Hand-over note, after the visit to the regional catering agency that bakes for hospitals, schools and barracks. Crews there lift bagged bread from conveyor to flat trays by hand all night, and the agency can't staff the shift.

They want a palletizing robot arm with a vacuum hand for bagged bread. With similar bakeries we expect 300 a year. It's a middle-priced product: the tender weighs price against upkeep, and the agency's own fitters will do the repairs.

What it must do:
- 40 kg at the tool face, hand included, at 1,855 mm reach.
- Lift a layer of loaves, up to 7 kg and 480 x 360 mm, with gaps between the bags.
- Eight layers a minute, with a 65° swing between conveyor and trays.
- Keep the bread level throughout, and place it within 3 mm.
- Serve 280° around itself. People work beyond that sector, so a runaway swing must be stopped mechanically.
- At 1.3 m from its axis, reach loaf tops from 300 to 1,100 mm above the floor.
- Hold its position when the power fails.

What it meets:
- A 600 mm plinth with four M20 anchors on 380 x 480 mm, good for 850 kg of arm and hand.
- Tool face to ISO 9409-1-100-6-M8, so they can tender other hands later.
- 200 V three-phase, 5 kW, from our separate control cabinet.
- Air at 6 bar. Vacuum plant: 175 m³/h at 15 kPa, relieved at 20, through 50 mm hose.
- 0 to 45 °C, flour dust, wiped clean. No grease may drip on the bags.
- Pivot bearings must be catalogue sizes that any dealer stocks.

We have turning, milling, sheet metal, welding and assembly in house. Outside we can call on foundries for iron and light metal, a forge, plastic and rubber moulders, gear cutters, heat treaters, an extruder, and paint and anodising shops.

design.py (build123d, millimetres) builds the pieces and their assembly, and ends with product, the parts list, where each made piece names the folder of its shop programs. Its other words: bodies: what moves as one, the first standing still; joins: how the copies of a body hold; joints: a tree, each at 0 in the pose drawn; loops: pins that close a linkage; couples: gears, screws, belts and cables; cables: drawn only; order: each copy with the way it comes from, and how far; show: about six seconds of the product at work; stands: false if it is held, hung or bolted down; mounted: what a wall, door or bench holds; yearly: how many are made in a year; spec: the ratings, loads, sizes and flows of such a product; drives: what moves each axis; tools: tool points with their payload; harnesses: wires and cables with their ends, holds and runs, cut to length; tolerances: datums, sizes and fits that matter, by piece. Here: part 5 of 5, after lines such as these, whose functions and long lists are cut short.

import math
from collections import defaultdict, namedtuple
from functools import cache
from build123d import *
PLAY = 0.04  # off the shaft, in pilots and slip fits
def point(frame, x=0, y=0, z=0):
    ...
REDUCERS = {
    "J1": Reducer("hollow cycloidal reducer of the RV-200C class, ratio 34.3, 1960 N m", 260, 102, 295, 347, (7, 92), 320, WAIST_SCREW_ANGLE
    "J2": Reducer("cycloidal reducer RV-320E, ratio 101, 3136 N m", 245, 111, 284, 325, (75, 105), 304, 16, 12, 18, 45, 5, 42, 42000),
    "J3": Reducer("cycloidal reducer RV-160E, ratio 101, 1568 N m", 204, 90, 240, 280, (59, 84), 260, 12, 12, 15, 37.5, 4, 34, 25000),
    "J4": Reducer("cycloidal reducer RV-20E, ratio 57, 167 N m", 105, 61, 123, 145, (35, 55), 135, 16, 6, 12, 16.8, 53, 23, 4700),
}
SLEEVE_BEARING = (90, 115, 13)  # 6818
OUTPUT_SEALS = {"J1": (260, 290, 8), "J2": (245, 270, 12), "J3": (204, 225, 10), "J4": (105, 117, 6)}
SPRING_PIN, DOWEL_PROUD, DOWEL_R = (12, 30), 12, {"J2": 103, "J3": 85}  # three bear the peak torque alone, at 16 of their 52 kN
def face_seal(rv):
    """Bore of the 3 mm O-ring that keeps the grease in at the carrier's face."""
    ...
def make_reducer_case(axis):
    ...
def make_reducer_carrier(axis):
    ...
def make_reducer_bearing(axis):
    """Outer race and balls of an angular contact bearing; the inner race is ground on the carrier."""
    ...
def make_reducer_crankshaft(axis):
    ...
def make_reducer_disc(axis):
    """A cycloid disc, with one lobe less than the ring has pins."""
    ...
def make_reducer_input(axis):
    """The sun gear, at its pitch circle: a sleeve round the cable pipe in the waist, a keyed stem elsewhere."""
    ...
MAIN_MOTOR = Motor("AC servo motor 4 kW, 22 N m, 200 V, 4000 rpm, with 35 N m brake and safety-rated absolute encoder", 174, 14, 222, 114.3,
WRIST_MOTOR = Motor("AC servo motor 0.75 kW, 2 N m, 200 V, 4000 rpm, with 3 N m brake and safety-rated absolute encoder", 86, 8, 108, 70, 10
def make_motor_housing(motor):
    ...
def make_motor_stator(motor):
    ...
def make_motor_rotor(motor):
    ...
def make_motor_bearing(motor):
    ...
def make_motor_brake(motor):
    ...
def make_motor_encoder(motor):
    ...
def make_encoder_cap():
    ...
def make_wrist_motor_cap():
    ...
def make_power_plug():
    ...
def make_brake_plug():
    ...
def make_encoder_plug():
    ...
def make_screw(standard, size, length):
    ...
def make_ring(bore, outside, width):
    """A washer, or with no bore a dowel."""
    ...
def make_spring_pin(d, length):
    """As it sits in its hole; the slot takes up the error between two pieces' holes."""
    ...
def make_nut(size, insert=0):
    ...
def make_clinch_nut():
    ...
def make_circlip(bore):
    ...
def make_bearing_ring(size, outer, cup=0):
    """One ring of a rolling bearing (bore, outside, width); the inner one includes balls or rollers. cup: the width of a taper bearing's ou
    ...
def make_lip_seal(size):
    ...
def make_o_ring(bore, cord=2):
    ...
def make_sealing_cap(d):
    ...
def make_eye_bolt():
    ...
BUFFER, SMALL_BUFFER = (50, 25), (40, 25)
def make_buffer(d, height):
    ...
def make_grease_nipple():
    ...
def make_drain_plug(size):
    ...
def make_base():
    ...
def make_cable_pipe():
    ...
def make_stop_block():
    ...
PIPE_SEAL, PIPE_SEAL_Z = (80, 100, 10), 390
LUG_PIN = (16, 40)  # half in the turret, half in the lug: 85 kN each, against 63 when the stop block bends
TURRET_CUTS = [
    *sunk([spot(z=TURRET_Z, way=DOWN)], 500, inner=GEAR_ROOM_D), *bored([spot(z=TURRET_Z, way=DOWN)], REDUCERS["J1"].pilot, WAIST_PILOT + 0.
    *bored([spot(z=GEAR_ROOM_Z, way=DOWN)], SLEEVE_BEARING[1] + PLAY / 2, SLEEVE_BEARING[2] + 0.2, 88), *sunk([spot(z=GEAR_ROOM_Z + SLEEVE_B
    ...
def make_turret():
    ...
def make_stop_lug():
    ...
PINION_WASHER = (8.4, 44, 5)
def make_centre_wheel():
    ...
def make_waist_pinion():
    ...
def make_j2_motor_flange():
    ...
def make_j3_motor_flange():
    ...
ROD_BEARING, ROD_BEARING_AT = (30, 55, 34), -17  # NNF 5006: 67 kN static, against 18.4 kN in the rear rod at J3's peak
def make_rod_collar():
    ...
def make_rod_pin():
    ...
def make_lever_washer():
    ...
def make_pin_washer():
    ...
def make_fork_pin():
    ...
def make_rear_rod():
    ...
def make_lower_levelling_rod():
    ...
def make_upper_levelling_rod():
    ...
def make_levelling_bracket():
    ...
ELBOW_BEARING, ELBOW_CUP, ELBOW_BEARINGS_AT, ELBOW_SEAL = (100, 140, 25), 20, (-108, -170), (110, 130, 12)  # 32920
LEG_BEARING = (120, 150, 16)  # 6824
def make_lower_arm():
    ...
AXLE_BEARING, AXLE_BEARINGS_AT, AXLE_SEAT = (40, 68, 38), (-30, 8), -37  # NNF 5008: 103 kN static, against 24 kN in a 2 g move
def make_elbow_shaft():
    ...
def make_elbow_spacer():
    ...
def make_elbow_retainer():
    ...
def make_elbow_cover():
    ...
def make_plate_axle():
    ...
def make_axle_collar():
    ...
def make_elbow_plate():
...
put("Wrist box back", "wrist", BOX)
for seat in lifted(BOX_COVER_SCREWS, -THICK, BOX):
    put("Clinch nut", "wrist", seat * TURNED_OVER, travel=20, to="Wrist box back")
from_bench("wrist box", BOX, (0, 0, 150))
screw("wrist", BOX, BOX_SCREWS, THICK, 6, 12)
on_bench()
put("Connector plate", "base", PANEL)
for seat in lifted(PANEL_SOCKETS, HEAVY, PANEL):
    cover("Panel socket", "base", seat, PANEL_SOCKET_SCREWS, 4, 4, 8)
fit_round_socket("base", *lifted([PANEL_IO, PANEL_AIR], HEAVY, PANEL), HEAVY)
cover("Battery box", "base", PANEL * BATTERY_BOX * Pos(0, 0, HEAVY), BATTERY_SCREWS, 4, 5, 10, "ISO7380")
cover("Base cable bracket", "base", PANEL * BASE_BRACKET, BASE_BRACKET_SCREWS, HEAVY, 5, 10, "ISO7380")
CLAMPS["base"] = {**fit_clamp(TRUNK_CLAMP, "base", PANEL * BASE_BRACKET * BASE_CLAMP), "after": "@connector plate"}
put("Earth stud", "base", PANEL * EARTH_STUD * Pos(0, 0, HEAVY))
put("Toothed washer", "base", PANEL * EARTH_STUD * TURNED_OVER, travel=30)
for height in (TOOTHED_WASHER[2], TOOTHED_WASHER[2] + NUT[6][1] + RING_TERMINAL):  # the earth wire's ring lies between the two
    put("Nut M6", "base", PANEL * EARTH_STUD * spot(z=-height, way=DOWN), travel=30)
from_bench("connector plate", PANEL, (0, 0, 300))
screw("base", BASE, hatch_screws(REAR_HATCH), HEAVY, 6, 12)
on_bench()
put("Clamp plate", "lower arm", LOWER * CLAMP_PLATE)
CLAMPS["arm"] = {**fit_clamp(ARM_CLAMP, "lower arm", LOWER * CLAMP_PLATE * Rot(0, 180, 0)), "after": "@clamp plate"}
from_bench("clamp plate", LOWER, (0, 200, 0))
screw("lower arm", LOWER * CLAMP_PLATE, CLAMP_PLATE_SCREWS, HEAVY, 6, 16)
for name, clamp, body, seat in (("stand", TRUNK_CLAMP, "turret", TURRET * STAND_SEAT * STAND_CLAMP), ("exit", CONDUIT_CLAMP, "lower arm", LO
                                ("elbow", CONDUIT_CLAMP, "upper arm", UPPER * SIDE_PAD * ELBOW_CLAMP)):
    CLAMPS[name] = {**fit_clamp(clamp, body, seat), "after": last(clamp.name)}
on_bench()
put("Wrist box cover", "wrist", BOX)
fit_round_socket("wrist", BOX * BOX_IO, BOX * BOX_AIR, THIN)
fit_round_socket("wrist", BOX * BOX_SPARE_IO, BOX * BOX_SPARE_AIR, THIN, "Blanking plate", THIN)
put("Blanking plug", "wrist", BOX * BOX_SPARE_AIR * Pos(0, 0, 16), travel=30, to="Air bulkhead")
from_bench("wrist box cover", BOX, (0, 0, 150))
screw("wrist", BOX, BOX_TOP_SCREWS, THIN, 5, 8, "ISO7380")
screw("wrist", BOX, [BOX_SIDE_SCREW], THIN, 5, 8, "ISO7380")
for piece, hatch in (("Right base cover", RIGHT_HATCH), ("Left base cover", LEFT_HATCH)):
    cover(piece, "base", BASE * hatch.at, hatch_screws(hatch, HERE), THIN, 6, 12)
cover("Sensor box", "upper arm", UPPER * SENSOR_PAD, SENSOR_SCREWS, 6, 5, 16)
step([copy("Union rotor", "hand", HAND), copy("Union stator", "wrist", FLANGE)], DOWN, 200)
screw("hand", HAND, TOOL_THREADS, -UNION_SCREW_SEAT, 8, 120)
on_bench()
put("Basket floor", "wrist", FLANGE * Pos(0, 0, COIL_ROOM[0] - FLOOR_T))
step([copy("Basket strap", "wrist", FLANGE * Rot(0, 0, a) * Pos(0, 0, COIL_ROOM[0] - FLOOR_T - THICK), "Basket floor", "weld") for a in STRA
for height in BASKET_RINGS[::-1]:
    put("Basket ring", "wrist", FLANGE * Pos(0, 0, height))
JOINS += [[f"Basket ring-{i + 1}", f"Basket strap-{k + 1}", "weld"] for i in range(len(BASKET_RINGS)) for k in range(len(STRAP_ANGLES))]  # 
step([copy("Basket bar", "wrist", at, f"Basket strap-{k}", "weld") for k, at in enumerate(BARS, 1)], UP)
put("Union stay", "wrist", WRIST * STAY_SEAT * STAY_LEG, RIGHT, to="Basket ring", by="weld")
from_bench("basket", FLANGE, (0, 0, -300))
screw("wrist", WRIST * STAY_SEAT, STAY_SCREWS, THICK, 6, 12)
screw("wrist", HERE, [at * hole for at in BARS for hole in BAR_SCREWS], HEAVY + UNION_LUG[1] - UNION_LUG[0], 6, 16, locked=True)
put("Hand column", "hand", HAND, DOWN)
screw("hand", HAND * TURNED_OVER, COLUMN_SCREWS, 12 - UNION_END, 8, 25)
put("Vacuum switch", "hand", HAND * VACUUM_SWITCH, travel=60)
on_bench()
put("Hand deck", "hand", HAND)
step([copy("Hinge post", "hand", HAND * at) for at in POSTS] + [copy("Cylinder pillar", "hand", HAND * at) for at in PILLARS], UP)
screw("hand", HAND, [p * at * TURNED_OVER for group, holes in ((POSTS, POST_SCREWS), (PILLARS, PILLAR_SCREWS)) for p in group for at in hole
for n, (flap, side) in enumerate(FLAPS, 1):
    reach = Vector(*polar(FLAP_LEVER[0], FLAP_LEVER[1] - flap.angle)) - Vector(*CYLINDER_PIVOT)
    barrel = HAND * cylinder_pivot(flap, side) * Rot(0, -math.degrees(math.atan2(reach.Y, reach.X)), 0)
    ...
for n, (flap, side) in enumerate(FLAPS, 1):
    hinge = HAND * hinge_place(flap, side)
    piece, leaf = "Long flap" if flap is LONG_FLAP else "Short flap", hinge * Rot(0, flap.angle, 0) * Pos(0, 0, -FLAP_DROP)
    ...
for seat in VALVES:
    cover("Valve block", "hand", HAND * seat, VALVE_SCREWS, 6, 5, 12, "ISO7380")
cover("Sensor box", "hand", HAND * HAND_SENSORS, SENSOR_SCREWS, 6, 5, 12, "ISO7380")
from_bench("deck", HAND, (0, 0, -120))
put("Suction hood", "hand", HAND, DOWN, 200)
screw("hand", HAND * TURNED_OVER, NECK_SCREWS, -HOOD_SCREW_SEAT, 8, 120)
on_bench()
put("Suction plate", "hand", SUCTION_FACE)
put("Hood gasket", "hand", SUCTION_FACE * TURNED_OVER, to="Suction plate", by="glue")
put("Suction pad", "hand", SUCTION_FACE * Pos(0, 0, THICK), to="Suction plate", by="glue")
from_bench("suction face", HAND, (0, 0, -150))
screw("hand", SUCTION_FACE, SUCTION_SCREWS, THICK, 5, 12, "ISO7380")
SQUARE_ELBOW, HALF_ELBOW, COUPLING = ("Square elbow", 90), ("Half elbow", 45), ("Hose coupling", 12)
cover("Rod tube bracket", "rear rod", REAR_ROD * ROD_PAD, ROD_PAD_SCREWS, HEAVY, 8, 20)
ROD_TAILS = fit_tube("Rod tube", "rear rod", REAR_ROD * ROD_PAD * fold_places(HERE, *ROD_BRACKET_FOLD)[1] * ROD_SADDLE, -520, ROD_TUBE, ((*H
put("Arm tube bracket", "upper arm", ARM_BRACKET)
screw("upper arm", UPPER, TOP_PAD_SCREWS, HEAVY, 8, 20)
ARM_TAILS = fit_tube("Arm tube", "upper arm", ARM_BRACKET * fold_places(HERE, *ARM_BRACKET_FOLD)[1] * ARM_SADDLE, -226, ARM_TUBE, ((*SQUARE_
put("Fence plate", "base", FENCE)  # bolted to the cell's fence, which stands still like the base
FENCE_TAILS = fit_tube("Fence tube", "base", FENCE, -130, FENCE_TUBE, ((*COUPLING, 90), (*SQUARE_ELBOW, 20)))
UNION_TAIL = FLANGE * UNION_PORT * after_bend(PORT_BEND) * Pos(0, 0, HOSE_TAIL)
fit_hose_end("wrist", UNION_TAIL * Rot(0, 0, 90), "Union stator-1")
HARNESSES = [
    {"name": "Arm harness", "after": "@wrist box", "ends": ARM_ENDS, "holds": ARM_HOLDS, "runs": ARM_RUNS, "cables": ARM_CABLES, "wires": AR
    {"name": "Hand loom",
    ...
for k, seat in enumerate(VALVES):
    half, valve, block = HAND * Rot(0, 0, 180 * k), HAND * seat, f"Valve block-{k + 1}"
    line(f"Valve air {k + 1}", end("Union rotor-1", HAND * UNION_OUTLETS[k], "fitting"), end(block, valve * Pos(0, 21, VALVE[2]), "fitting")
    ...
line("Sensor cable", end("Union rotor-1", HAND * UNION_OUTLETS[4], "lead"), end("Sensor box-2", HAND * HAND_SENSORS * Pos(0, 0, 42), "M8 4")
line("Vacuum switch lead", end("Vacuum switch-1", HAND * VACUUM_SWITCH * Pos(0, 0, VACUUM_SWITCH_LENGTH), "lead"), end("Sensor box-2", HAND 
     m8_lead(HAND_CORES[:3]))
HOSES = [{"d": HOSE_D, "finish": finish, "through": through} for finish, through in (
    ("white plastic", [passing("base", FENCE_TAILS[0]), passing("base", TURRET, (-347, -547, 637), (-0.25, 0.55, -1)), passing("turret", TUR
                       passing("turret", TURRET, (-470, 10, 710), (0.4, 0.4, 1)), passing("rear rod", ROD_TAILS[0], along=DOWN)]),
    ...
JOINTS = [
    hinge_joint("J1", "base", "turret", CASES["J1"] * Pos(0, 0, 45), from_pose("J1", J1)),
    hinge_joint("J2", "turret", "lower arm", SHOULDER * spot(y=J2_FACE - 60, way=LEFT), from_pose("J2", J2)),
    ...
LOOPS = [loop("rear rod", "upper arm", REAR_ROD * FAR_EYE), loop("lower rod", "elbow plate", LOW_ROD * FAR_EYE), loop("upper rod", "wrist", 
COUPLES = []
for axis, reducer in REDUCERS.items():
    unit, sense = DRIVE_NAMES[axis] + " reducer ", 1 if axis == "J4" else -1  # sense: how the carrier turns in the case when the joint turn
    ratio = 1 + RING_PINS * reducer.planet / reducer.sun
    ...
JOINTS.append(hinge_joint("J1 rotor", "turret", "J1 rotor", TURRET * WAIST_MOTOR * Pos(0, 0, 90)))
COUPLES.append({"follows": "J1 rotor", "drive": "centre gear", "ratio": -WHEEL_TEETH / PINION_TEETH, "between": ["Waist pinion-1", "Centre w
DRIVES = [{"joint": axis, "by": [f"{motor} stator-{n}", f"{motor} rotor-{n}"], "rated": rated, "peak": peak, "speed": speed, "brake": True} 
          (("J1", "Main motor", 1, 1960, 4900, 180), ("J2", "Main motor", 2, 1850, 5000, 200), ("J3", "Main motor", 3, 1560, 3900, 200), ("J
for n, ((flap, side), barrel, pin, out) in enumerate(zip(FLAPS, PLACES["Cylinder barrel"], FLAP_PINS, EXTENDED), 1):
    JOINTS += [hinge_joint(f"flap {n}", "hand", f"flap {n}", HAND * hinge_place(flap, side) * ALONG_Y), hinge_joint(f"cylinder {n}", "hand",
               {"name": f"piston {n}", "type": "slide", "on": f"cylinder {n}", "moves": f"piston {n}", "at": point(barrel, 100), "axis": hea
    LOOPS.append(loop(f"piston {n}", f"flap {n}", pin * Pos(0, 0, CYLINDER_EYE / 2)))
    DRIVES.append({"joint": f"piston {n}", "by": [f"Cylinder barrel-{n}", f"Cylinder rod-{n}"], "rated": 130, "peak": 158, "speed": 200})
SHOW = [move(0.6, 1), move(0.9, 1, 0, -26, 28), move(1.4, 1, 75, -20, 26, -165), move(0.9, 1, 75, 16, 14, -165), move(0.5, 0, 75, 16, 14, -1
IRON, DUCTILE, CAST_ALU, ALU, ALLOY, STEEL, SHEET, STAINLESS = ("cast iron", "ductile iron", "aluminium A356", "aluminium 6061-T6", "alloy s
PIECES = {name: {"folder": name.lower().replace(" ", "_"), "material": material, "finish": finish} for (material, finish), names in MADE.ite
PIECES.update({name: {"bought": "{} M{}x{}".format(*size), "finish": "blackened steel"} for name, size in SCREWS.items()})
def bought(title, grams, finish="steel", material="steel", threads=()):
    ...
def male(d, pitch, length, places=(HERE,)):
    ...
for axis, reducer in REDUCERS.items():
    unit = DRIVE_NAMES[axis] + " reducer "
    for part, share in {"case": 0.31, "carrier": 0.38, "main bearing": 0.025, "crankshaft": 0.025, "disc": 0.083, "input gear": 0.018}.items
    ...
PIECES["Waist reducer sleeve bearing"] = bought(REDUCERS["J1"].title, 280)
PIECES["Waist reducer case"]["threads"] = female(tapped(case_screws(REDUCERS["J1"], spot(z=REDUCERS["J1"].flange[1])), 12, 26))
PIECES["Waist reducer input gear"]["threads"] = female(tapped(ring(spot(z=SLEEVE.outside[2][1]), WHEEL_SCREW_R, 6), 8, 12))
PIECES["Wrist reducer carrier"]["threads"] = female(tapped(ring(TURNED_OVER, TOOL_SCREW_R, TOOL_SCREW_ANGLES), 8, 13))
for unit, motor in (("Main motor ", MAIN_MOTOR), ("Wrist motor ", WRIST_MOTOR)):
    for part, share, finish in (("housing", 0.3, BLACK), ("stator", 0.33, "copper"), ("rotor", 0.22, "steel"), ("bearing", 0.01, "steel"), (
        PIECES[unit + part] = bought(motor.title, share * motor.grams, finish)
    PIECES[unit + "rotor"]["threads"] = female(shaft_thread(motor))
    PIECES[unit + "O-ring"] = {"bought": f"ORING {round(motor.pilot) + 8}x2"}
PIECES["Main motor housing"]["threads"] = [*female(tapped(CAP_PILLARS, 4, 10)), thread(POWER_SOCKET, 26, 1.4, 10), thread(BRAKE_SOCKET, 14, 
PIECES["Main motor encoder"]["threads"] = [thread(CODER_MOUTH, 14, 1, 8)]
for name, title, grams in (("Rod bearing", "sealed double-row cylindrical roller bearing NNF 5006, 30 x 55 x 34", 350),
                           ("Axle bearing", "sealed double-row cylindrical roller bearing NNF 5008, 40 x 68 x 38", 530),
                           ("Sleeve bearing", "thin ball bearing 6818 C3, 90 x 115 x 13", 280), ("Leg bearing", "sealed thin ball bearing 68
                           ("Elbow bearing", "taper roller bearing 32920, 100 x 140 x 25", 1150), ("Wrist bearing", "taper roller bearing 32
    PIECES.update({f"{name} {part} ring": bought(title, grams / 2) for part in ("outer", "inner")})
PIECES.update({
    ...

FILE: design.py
    **{name: bought(f"stainless socket weld elbow 60 mm, {angle} degrees, with a tail for 50 mm hose", 650 + 3 * angle, "stainless steel", STAINLESS) for name, angle in (SQUARE_ELBOW, HALF_ELBOW, COUPLING)},
    "Hose cuff": bought("soft end cuff of a spiral suction hose, 50 bore", 55, "#d8dce4 rubber", "rubber"),
    "Hose clamp": bought("worm drive hose clamp DIN 3017, 50 to 70 x 12", 30, "stainless steel", STAINLESS),
    "U-bolt": bought("U-bolt M6 for 60 mm tube", 45, "stainless steel", STAINLESS, male(6, 1, 13, U_BOLT_LEGS)),
})


def copies(piece, shape):
    return [place * shape for place in PLACES[piece]]


def screws(piece):
    return copies(piece, make_screw(*SCREWS[piece]))


if __name__ == "__main__":
    assembly = Compound(children=[
        *copies("Base", make_base()),  # Base
        *copies("Cable pipe", make_cable_pipe()),  # Cable pipe
        *copies("Waist face O-ring", make_o_ring(face_seal(REDUCERS["J1"]), 3)),  # Waist face O-ring
        *copies("Waist reducer case", make_reducer_case("J1")),  # Waist reducer case
        *copies("Waist reducer carrier", make_reducer_carrier("J1")),  # Waist reducer carrier
        *copies("Waist reducer main bearing", make_reducer_bearing("J1")),  # Waist reducer main bearing
        *copies("Waist reducer crankshaft", make_reducer_crankshaft("J1")),  # Waist reducer crankshaft
        *copies("Waist reducer disc", make_reducer_disc("J1")),  # Waist reducer disc
        *copies("Waist reducer input gear", make_reducer_input("J1")),  # Waist reducer input gear
        *copies("Waist reducer sleeve bearing", make_ring(SLEEVE_BEARING[0] + 2 * PLAY, *SLEEVE_BEARING[1:])),  # Waist reducer sleeve bearing
        *copies("Waist reducer O-ring", make_o_ring(REDUCERS["J1"].pilot - 3.6)),  # Waist reducer O-ring
        *copies("Waist reducer seal", make_lip_seal(OUTPUT_SEALS["J1"])),  # Waist reducer seal
        *copies("Centre wheel", make_centre_wheel()),  # Centre wheel
        *copies("Sleeve bearing outer ring", make_bearing_ring(SLEEVE_BEARING, outer=True)),  # Sleeve bearing outer ring
        *copies("Sleeve bearing inner ring", make_bearing_ring(SLEEVE_BEARING, outer=False)),  # Sleeve bearing inner ring
        *copies("Stop block", make_stop_block()),  # Stop block
        *copies("Buffer", make_buffer(*BUFFER)),  # Buffer
        *copies("Small buffer", make_buffer(*SMALL_BUFFER)),  # Small buffer
        *copies("Eye bolt", make_eye_bolt()),  # Eye bolt
        *copies("Turret", make_turret()),  # Turret
        *copies("Pipe seal", make_lip_seal(PIPE_SEAL)),  # Pipe seal
        *copies("Dowel", make_ring(0, 8, 20)),  # Dowel
        *copies("Spring pin", make_spring_pin(*SPRING_PIN)),  # Spring pin
        *copies("Stop lug spring pin", make_spring_pin(*LUG_PIN)),  # Stop lug spring pin
        *copies("Lower levelling rod", make_lower_levelling_rod()),  # Lower levelling rod
        *copies("Rod bearing outer ring", make_bearing_ring(ROD_BEARING, outer=True)),  # Rod bearing outer ring
        *copies("Rod bearing inner ring", make_bearing_ring(ROD_BEARING, outer=False)),  # Rod bearing inner ring
        *copies("Rod circlip", make_circlip(ROD_BEARING[1])),  # Rod circlip
        *copies("Rod collar", make_rod_collar()),  # Rod collar
        *copies("Rod pin", make_rod_pin()),  # Rod pin
        *copies("Sealing cap", make_sealing_cap(ROD_BEARING[1])),  # Sealing cap
        *copies("Levelling bracket", make_levelling_bracket()),  # Levelling bracket
        *copies("Stop lug", make_stop_lug()),  # Stop lug
        *copies("Grease nipple", make_grease_nipple()),  # Grease nipple
        *copies("Drain plug", make_drain_plug(10)),  # Drain plug
        *copies("Tie mount", make_tie_mount()),  # Tie mount
        *copies("Cable stand", make_cable_stand()),  # Cable stand
        *copies("Main motor housing", make_motor_housing(MAIN_MOTOR)),  # Main motor housing
        *copies("Main motor stator", make_motor_stator(MAIN_MOTOR)),  # Main motor stator
        *copies("Main motor brake", make_motor_brake(MAIN_MOTOR)),  # Main motor brake
        *copies("Main motor encoder", make_motor_encoder(MAIN_MOTOR)),  # Main motor encoder
        *copies("Main motor rotor", make_motor_rotor(MAIN_MOTOR)),  # Main motor rotor
        *copies("Main motor bearing", make_motor_bearing(MAIN_MOTOR)),  # Main motor bearing
        *copies("Main motor O-ring", make_o_ring(round(MAIN_MOTOR.pilot) + 8)),  # Main motor O-ring
        *copies("Encoder cap", make_encoder_cap()),  # Encoder cap
        *copies("Waist pinion", make_waist_pinion()),  # Waist pinion
        *copies("Pinion washer", make_ring(*PINION_WASHER)),  # Pinion washer
        *copies("Power plug", make_power_plug()),  # Power plug
        *copies("Brake plug", make_brake_plug()),  # Brake plug
        *copies("Encoder plug", make_encoder_plug()),  # Encoder plug
        *copies("Lower arm", make_lower_arm()),  # Lower arm
        *copies("Elbow bearing outer ring", make_bearing_ring(ELBOW_BEARING, outer=True, cup=ELBOW_CUP)),  # Elbow bearing outer ring
        *copies("Elbow bearing inner ring", make_bearing_ring(ELBOW_BEARING, outer=False, cup=ELBOW_CUP)),  # Elbow bearing inner ring
        *copies("Elbow spacer", make_elbow_spacer()),  # Elbow spacer
        *copies("Elbow seal", make_lip_seal(ELBOW_SEAL)),  # Elbow seal
        *copies("Elbow shaft", make_elbow_shaft()),  # Elbow shaft
        *copies("Leg bearing outer ring", make_bearing_ring(LEG_BEARING, outer=True)),  # Leg bearing outer ring
        *copies("Leg bearing inner ring", make_bearing_ring(LEG_BEARING, outer=False)),  # Leg bearing inner ring
        *copies("Crank", make_crank()),  # Crank
        *copies("Shoulder face O-ring", make_o_ring(face_seal(REDUCERS["J2"]), 3)),  # Shoulder face O-ring
        *copies("Crank face O-ring", make_o_ring(face_seal(REDUCERS["J3"]), 3)),  # Crank face O-ring
        *copies("Shoulder reducer case", make_reducer_case("J2")),  # Shoulder reducer case
        *copies("Shoulder reducer carrier", make_reducer_carrier("J2")),  # Shoulder reducer carrier
        *copies("Shoulder reducer main bearing", make_reducer_bearing("J2")),  # Shoulder reducer main bearing
        *copies("Shoulder reducer crankshaft", make_reducer_crankshaft("J2")),  # Shoulder reducer crankshaft
        *copies("Shoulder reducer disc", make_reducer_disc("J2")),  # Shoulder reducer disc
        *copies("Shoulder reducer O-ring", make_o_ring(REDUCERS["J2"].pilot - 3.6)),  # Shoulder reducer O-ring
        *copies("Shoulder reducer seal", make_lip_seal(OUTPUT_SEALS["J2"])),  # Shoulder reducer seal
        *copies("J2 motor flange", make_j2_motor_flange()),  # J2 motor flange
        *copies("Shoulder reducer input gear", make_reducer_input("J2")),  # Shoulder reducer input gear
        *copies("Crank reducer case", make_reducer_case("J3")),  # Crank reducer case
        *copies("Crank reducer carrier", make_reducer_carrier("J3")),  # Crank reducer carrier
        *copies("Crank reducer main bearing", make_reducer_bearing("J3")),  # Crank reducer main bearing
        *copies("Crank reducer crankshaft", make_reducer_crankshaft("J3")),  # Crank reducer crankshaft
        *copies("Crank reducer disc", make_reducer_disc("J3")),  # Crank reducer disc
        *copies("Crank reducer O-ring", make_o_ring(REDUCERS["J3"].pilot - 3.6)),  # Crank reducer O-ring
        *copies("Crank reducer seal", make_lip_seal(OUTPUT_SEALS["J3"])),  # Crank reducer seal
        *copies("J3 motor flange", make_j3_motor_flange()),  # J3 motor flange
        *copies("Crank reducer input gear", make_reducer_input("J3")),  # Crank reducer input gear
        *copies("Elbow plate", make_elbow_plate()),  # Elbow plate
        *copies("Axle bearing outer ring", make_bearing_ring(AXLE_BEARING, outer=True)),  # Axle bearing outer ring
        *copies("Axle bearing inner ring", make_bearing_ring(AXLE_BEARING, outer=False)),  # Axle bearing inner ring
        *copies("Axle circlip", make_circlip(AXLE_BEARING[1])),  # Axle circlip
        *copies("Axle collar", make_axle_collar()),  # Axle collar
        *copies("Upper levelling rod", make_upper_levelling_rod()),  # Upper levelling rod
        *copies("Upper arm", make_upper_arm()),  # Upper arm
        *copies("Wrist bearing outer ring", make_bearing_ring(WRIST_BEARING, outer=True, cup=WRIST_CUP)),  # Wrist bearing outer ring
        *copies("Wrist bearing inner ring", make_bearing_ring(WRIST_BEARING, outer=False, cup=WRIST_CUP)),  # Wrist bearing inner ring
        *copies("Wrist spacer", make_wrist_spacer()),  # Wrist spacer
        *copies("Wrist shaft shim", make_wrist_shaft_shim()),  # Wrist shaft shim
        *copies("Wrist retainer", make_wrist_retainer()),  # Wrist retainer
        *copies("Wrist cover shim", make_wrist_cover_shim()),  # Wrist cover shim
        *copies("Wrist cover", make_wrist_cover()),  # Wrist cover
        *copies("Wrist seal", make_lip_seal(WRIST_SEAL)),  # Wrist seal
        *copies("Plate axle", make_plate_axle()),  # Plate axle
        *copies("Elbow shaft shim", make_elbow_shaft_shim()),  # Elbow shaft shim
        *copies("Elbow retainer", make_elbow_retainer()),  # Elbow retainer
        *copies("Elbow cover shim", make_elbow_cover_shim()),  # Elbow cover shim
        *copies("Elbow cover", make_elbow_cover()),  # Elbow cover
        *copies("Elbow cap", make_elbow_cap()),  # Elbow cap
        *copies("Rear rod", make_rear_rod()),  # Rear rod
        *copies("Fork pin", make_fork_pin()),  # Fork pin
        *copies("Wrist housing", make_wrist_housing()),  # Wrist housing
        *copies("Wrist shaft", make_wrist_shaft()),  # Wrist shaft
        *copies("Wrist sealing cap", make_sealing_cap(WRIST_CAP_D)),  # Wrist sealing cap
        *copies("Lever washer", make_lever_washer()),  # Lever washer
        *copies("Pin washer", make_pin_washer()),  # Pin washer
        *copies("Lever pin", make_lever_pin()),  # Lever pin
        *copies("Wrist reducer case", make_reducer_case("J4")),  # Wrist reducer case
        *copies("Wrist reducer carrier", make_reducer_carrier("J4")),  # Wrist reducer carrier
        *copies("Wrist reducer main bearing", make_reducer_bearing("J4")),  # Wrist reducer main bearing
        *copies("Wrist reducer crankshaft", make_reducer_crankshaft("J4")),  # Wrist reducer crankshaft
        *copies("Wrist reducer disc", make_reducer_disc("J4")),  # Wrist reducer disc
        *copies("Wrist reducer O-ring", make_o_ring(REDUCERS["J4"].pilot - 3.6)),  # Wrist reducer O-ring
        *copies("Wrist reducer seal", make_lip_seal(OUTPUT_SEALS["J4"])),  # Wrist reducer seal
        *copies("Wrist motor housing", make_motor_housing(WRIST_MOTOR)),  # Wrist motor housing
        *copies("Wrist motor stator", make_motor_stator(WRIST_MOTOR)),  # Wrist motor stator
        *copies("Wrist motor brake", make_motor_brake(WRIST_MOTOR)),  # Wrist motor brake
        *copies("Wrist motor encoder", make_motor_encoder(WRIST_MOTOR)),  # Wrist motor encoder
        *copies("Wrist motor rotor", make_motor_rotor(WRIST_MOTOR)),  # Wrist motor rotor
        *copies("Wrist motor bearing", make_motor_bearing(WRIST_MOTOR)),  # Wrist motor bearing
        *copies("Wrist motor cap", make_wrist_motor_cap()),  # Wrist motor cap
        *copies("Wrist motor O-ring", make_o_ring(round(WRIST_MOTOR.pilot) + 8)),  # Wrist motor O-ring
        *copies("Wrist reducer input gear", make_reducer_input("J4")),  # Wrist reducer input gear
        *copies("Tool flange", make_tool_flange()),  # Tool flange
        *copies("Flange plug", make_drain_plug(6)),  # Flange plug
        *copies("Wrist face O-ring", make_o_ring(face_seal(REDUCERS["J4"]), 3)),  # Wrist face O-ring
        *copies("Connector plate", make_connector_plate()),  # Connector plate
        *copies("Panel socket", make_panel_socket()),  # Panel socket
        *copies("I/O socket", make_round_socket()),  # I/O socket
        *copies("Air bulkhead", make_air_bulkhead()),  # Air bulkhead
        *copies("Bulkhead nut", make_bulkhead_nut()),  # Bulkhead nut
        *copies("Battery box", make_battery_box()),  # Battery box
        *copies("Base cable bracket", make_base_cable_bracket()),  # Base cable bracket
        *copies("Earth stud", make_screw("ISO4762", 6, 20)),  # Earth stud
        *copies("Earth screw", make_screw("ISO4762", 6, 12)),  # Earth screw
        *copies("Toothed washer", make_ring(*TOOTHED_WASHER)),  # Toothed washer
        *copies("Nut M6", make_nut(6)),  # Nut M6
        *copies("Cheek cover", make_cheek_cover()),  # Cheek cover
        *copies("Clamp plate", make_clamp_plate()),  # Clamp plate
        *copies("Cable clamp", make_clamp_half(ARM_CLAMP, ARM_CLAMP.foot)),  # Cable clamp
        *copies("Cable clamp cap", make_clamp_half(ARM_CLAMP, ARM_CLAMP.cap)),  # Cable clamp cap
        *copies("Trunk clamp", make_clamp_half(TRUNK_CLAMP, TRUNK_CLAMP.foot)),  # Trunk clamp
        *copies("Conduit clamp", make_clamp_half(CONDUIT_CLAMP, CONDUIT_CLAMP.foot)),  # Conduit clamp
        *copies("Exit plate", make_exit_plate()),  # Exit plate
        *copies("Elbow cable bracket", make_elbow_cable_bracket()),  # Elbow cable bracket
        *copies("Nose cable bracket", make_nose_cable_bracket()),  # Nose cable bracket
        *copies("Wrist box back", make_wrist_box_back()),  # Wrist box back
        *copies("Clinch nut", make_clinch_nut()),  # Clinch nut
        *copies("Wrist box cover", make_wrist_box_cover()),  # Wrist box cover
        *copies("Blanking plate", make_blanking_plate()),  # Blanking plate
        *copies("Blanking plug", make_air_plug()),  # Blanking plug
        *copies("Nut M4", make_nut(4)),  # Nut M4
        *copies("Right base cover", make_right_base_cover()),  # Right base cover
        *copies("Left base cover", make_left_base_cover()),  # Left base cover
        *copies("Sensor box", make_sensor_box()),  # Sensor box
        *copies("Union stay", make_union_stay()),  # Union stay

        *copies("Union rotor", make_union_rotor()),  # Union rotor
        *copies("Union stator", make_union_stator()),  # Union stator
        *copies("Basket ring", make_basket_ring()),  # Basket ring
        *copies("Basket strap", make_basket_strap()),  # Basket strap
        *copies("Basket bar", make_basket_bar()),  # Basket bar
        *copies("Basket floor", make_basket_floor()),  # Basket floor
        *copies("Hand column", make_hand_column()),  # Hand column
        *copies("Vacuum switch", make_vacuum_switch()),  # Vacuum switch
        *copies("Hand deck", make_hand_deck()),  # Hand deck
        *copies("Hinge post", make_hinge_post()),  # Hinge post
        *copies("Cylinder pillar", make_cylinder_pillar()),  # Cylinder pillar
        *copies("Cylinder barrel", make_cylinder_barrel()),  # Cylinder barrel
        *copies("Cylinder rod", make_cylinder_rod()),  # Cylinder rod
        *copies("Cylinder tail screw, thread lock", make_shoulder_screw(CYLINDER_TAIL)),  # Cylinder tail screw, thread lock
        *copies("Long flap", make_long_flap()),  # Long flap
        *copies("Flap bush", make_flap_bush()),  # Flap bush
        *copies("Flap hinge screw, thread lock", make_shoulder_screw(FLAP_GAP + FLAP_T + 0.5)),  # Flap hinge screw, thread lock
        *copies("Cylinder pivot screw", make_shoulder_screw(CYLINDER_EYE)),  # Cylinder pivot screw
        *copies("Lock nut M6", make_nut(6, insert=1.8)),  # Lock nut M6
        *copies("Short flap", make_short_flap()),  # Short flap
        *copies("Valve block", make_valve_block()),  # Valve block
        *copies("Suction hood", make_suction_hood()),  # Suction hood
        *copies("Suction plate", make_suction_plate()),  # Suction plate
        *copies("Hood gasket", make_hood_gasket()),  # Hood gasket
        *copies("Suction pad", make_suction_pad()),  # Suction pad
        *copies("Rod tube bracket", make_rod_tube_bracket()),  # Rod tube bracket
        *copies("Rod tube", make_rod_tube()),  # Rod tube
        *copies("Half elbow", make_hose_elbow(HALF_ELBOW[1])),  # Half elbow
        *copies("Square elbow", make_hose_elbow(SQUARE_ELBOW[1])),  # Square elbow
        *copies("U-bolt", make_u_bolt()),  # U-bolt
        *copies("Hose cuff", make_hose_cuff()),  # Hose cuff
        *copies("Hose clamp", make_hose_clamp()),  # Hose clamp
        *copies("Arm tube bracket", make_arm_tube_bracket()),  # Arm tube bracket
        *copies("Arm tube", make_arm_tube()),  # Arm tube
        *copies("Hose coupling", make_hose_elbow(COUPLING[1])),  # Hose coupling
        *copies("Fence plate", make_fence_plate()),  # Fence plate
        *copies("Fence tube", make_fence_tube()),  # Fence tube
        *screws("Cap screw M4x8"),  # Cap screw M4x8
        *screws("Cap screw M4x10"),  # Cap screw M4x10
        *screws("Cap screw M5x16"),  # Cap screw M5x16
        *screws("Cap screw M5x16, thread lock"),  # Cap screw M5x16, thread lock
        *screws("Cap screw M5x45"),  # Cap screw M5x45
        *screws("Cap screw M5x50"),  # Cap screw M5x50
        *screws("Cap screw M5x60"),  # Cap screw M5x60
        *screws("Cap screw M6x12, thread lock"),  # Cap screw M6x12, thread lock
        *screws("Cap screw M6x16"),  # Cap screw M6x16
        *screws("Cap screw M6x16, thread lock"),  # Cap screw M6x16, thread lock
        *screws("Cap screw M6x20"),  # Cap screw M6x20
        *screws("Cap screw M6x30"),  # Cap screw M6x30
        *screws("Cap screw M8x16, thread lock"),  # Cap screw M8x16, thread lock
        *screws("Cap screw M8x20, thread lock"),  # Cap screw M8x20, thread lock
        *screws("Cap screw M8x25"),  # Cap screw M8x25
        *screws("Cap screw M8x25, thread lock"),  # Cap screw M8x25, thread lock
        *screws("Cap screw M8x70, thread lock"),  # Cap screw M8x70, thread lock
        *screws("Cap screw M8x90, thread lock"),  # Cap screw M8x90, thread lock
        *screws("Cap screw M8x120"),  # Cap screw M8x120
        *screws("Cap screw M10x30"),  # Cap screw M10x30
        *screws("Cap screw M10x70"),  # Cap screw M10x70
        *screws("Cap screw M12x30, thread lock"),  # Cap screw M12x30, thread lock
        *screws("Cap screw M12x45"),  # Cap screw M12x45
        *screws("Cap screw M12x60"),  # Cap screw M12x60
        *screws("Cap screw M12x65"),  # Cap screw M12x65
        *screws("Cap screw M12x100"),  # Cap screw M12x100
        *screws("Cap screw M12x130"),  # Cap screw M12x130
        *screws("Cap screw M12x150"),  # Cap screw M12x150
        *screws("Cap screw M16x60, thread lock"),  # Cap screw M16x60, thread lock
        *screws("Cap screw M16x90"),  # Cap screw M16x90
        *screws("Cap screw M16x110"),  # Cap screw M16x110
        *screws("Cap screw M16x130"),  # Cap screw M16x130
        *screws("Button screw M5x8"),  # Button screw M5x8
        *screws("Button screw M5x10"),  # Button screw M5x10
        *screws("Button screw M5x12"),  # Button screw M5x12
        *screws("Button screw M5x16"),  # Button screw M5x16
        *screws("Button screw M8x20, thread lock"),  # Button screw M8x20, thread lock
        *screws("Hex bolt M16x30, thread lock"),  # Hex bolt M16x30, thread lock
    ])

product = {
    "name": "Four-axis palletizing robot arm with vacuum hand",
    "yearly": 300,
    "pieces": PIECES,
    "bodies": dict(BODIES),
    "joins": JOINS,
    "joints": JOINTS,
    "loops": LOOPS,
    "couples": COUPLES,
    "drives": DRIVES,
    "tools": [{"on": "Tool flange-1", "at": point(HAND), "payload_kg": 40}],  # the 40 include the hand's 32, which leaves 8 for the loaves
    "harnesses": HARNESSES,
    "cables": HOSES,
    "order": BENCHES[0],
    "show": SHOW,
    "tolerances": {"together": [["Turret", "Levelling bracket"]]},
    "stands": False,
    "mounted": ["Base-1", "Fence plate-1"],
    "spec": {"grams": 665000, "volts": 200, "watts": 5000, "celsius": [0, 45], "mates": [["Tool flange-1", "PCD 100"]],
             "flows": [{"of": "air", "bar": 0.2, "in": point(HAND, z=HOOD_TOP), "out": point(UNION_TAIL, z=-10), "bore": 28}]},
}
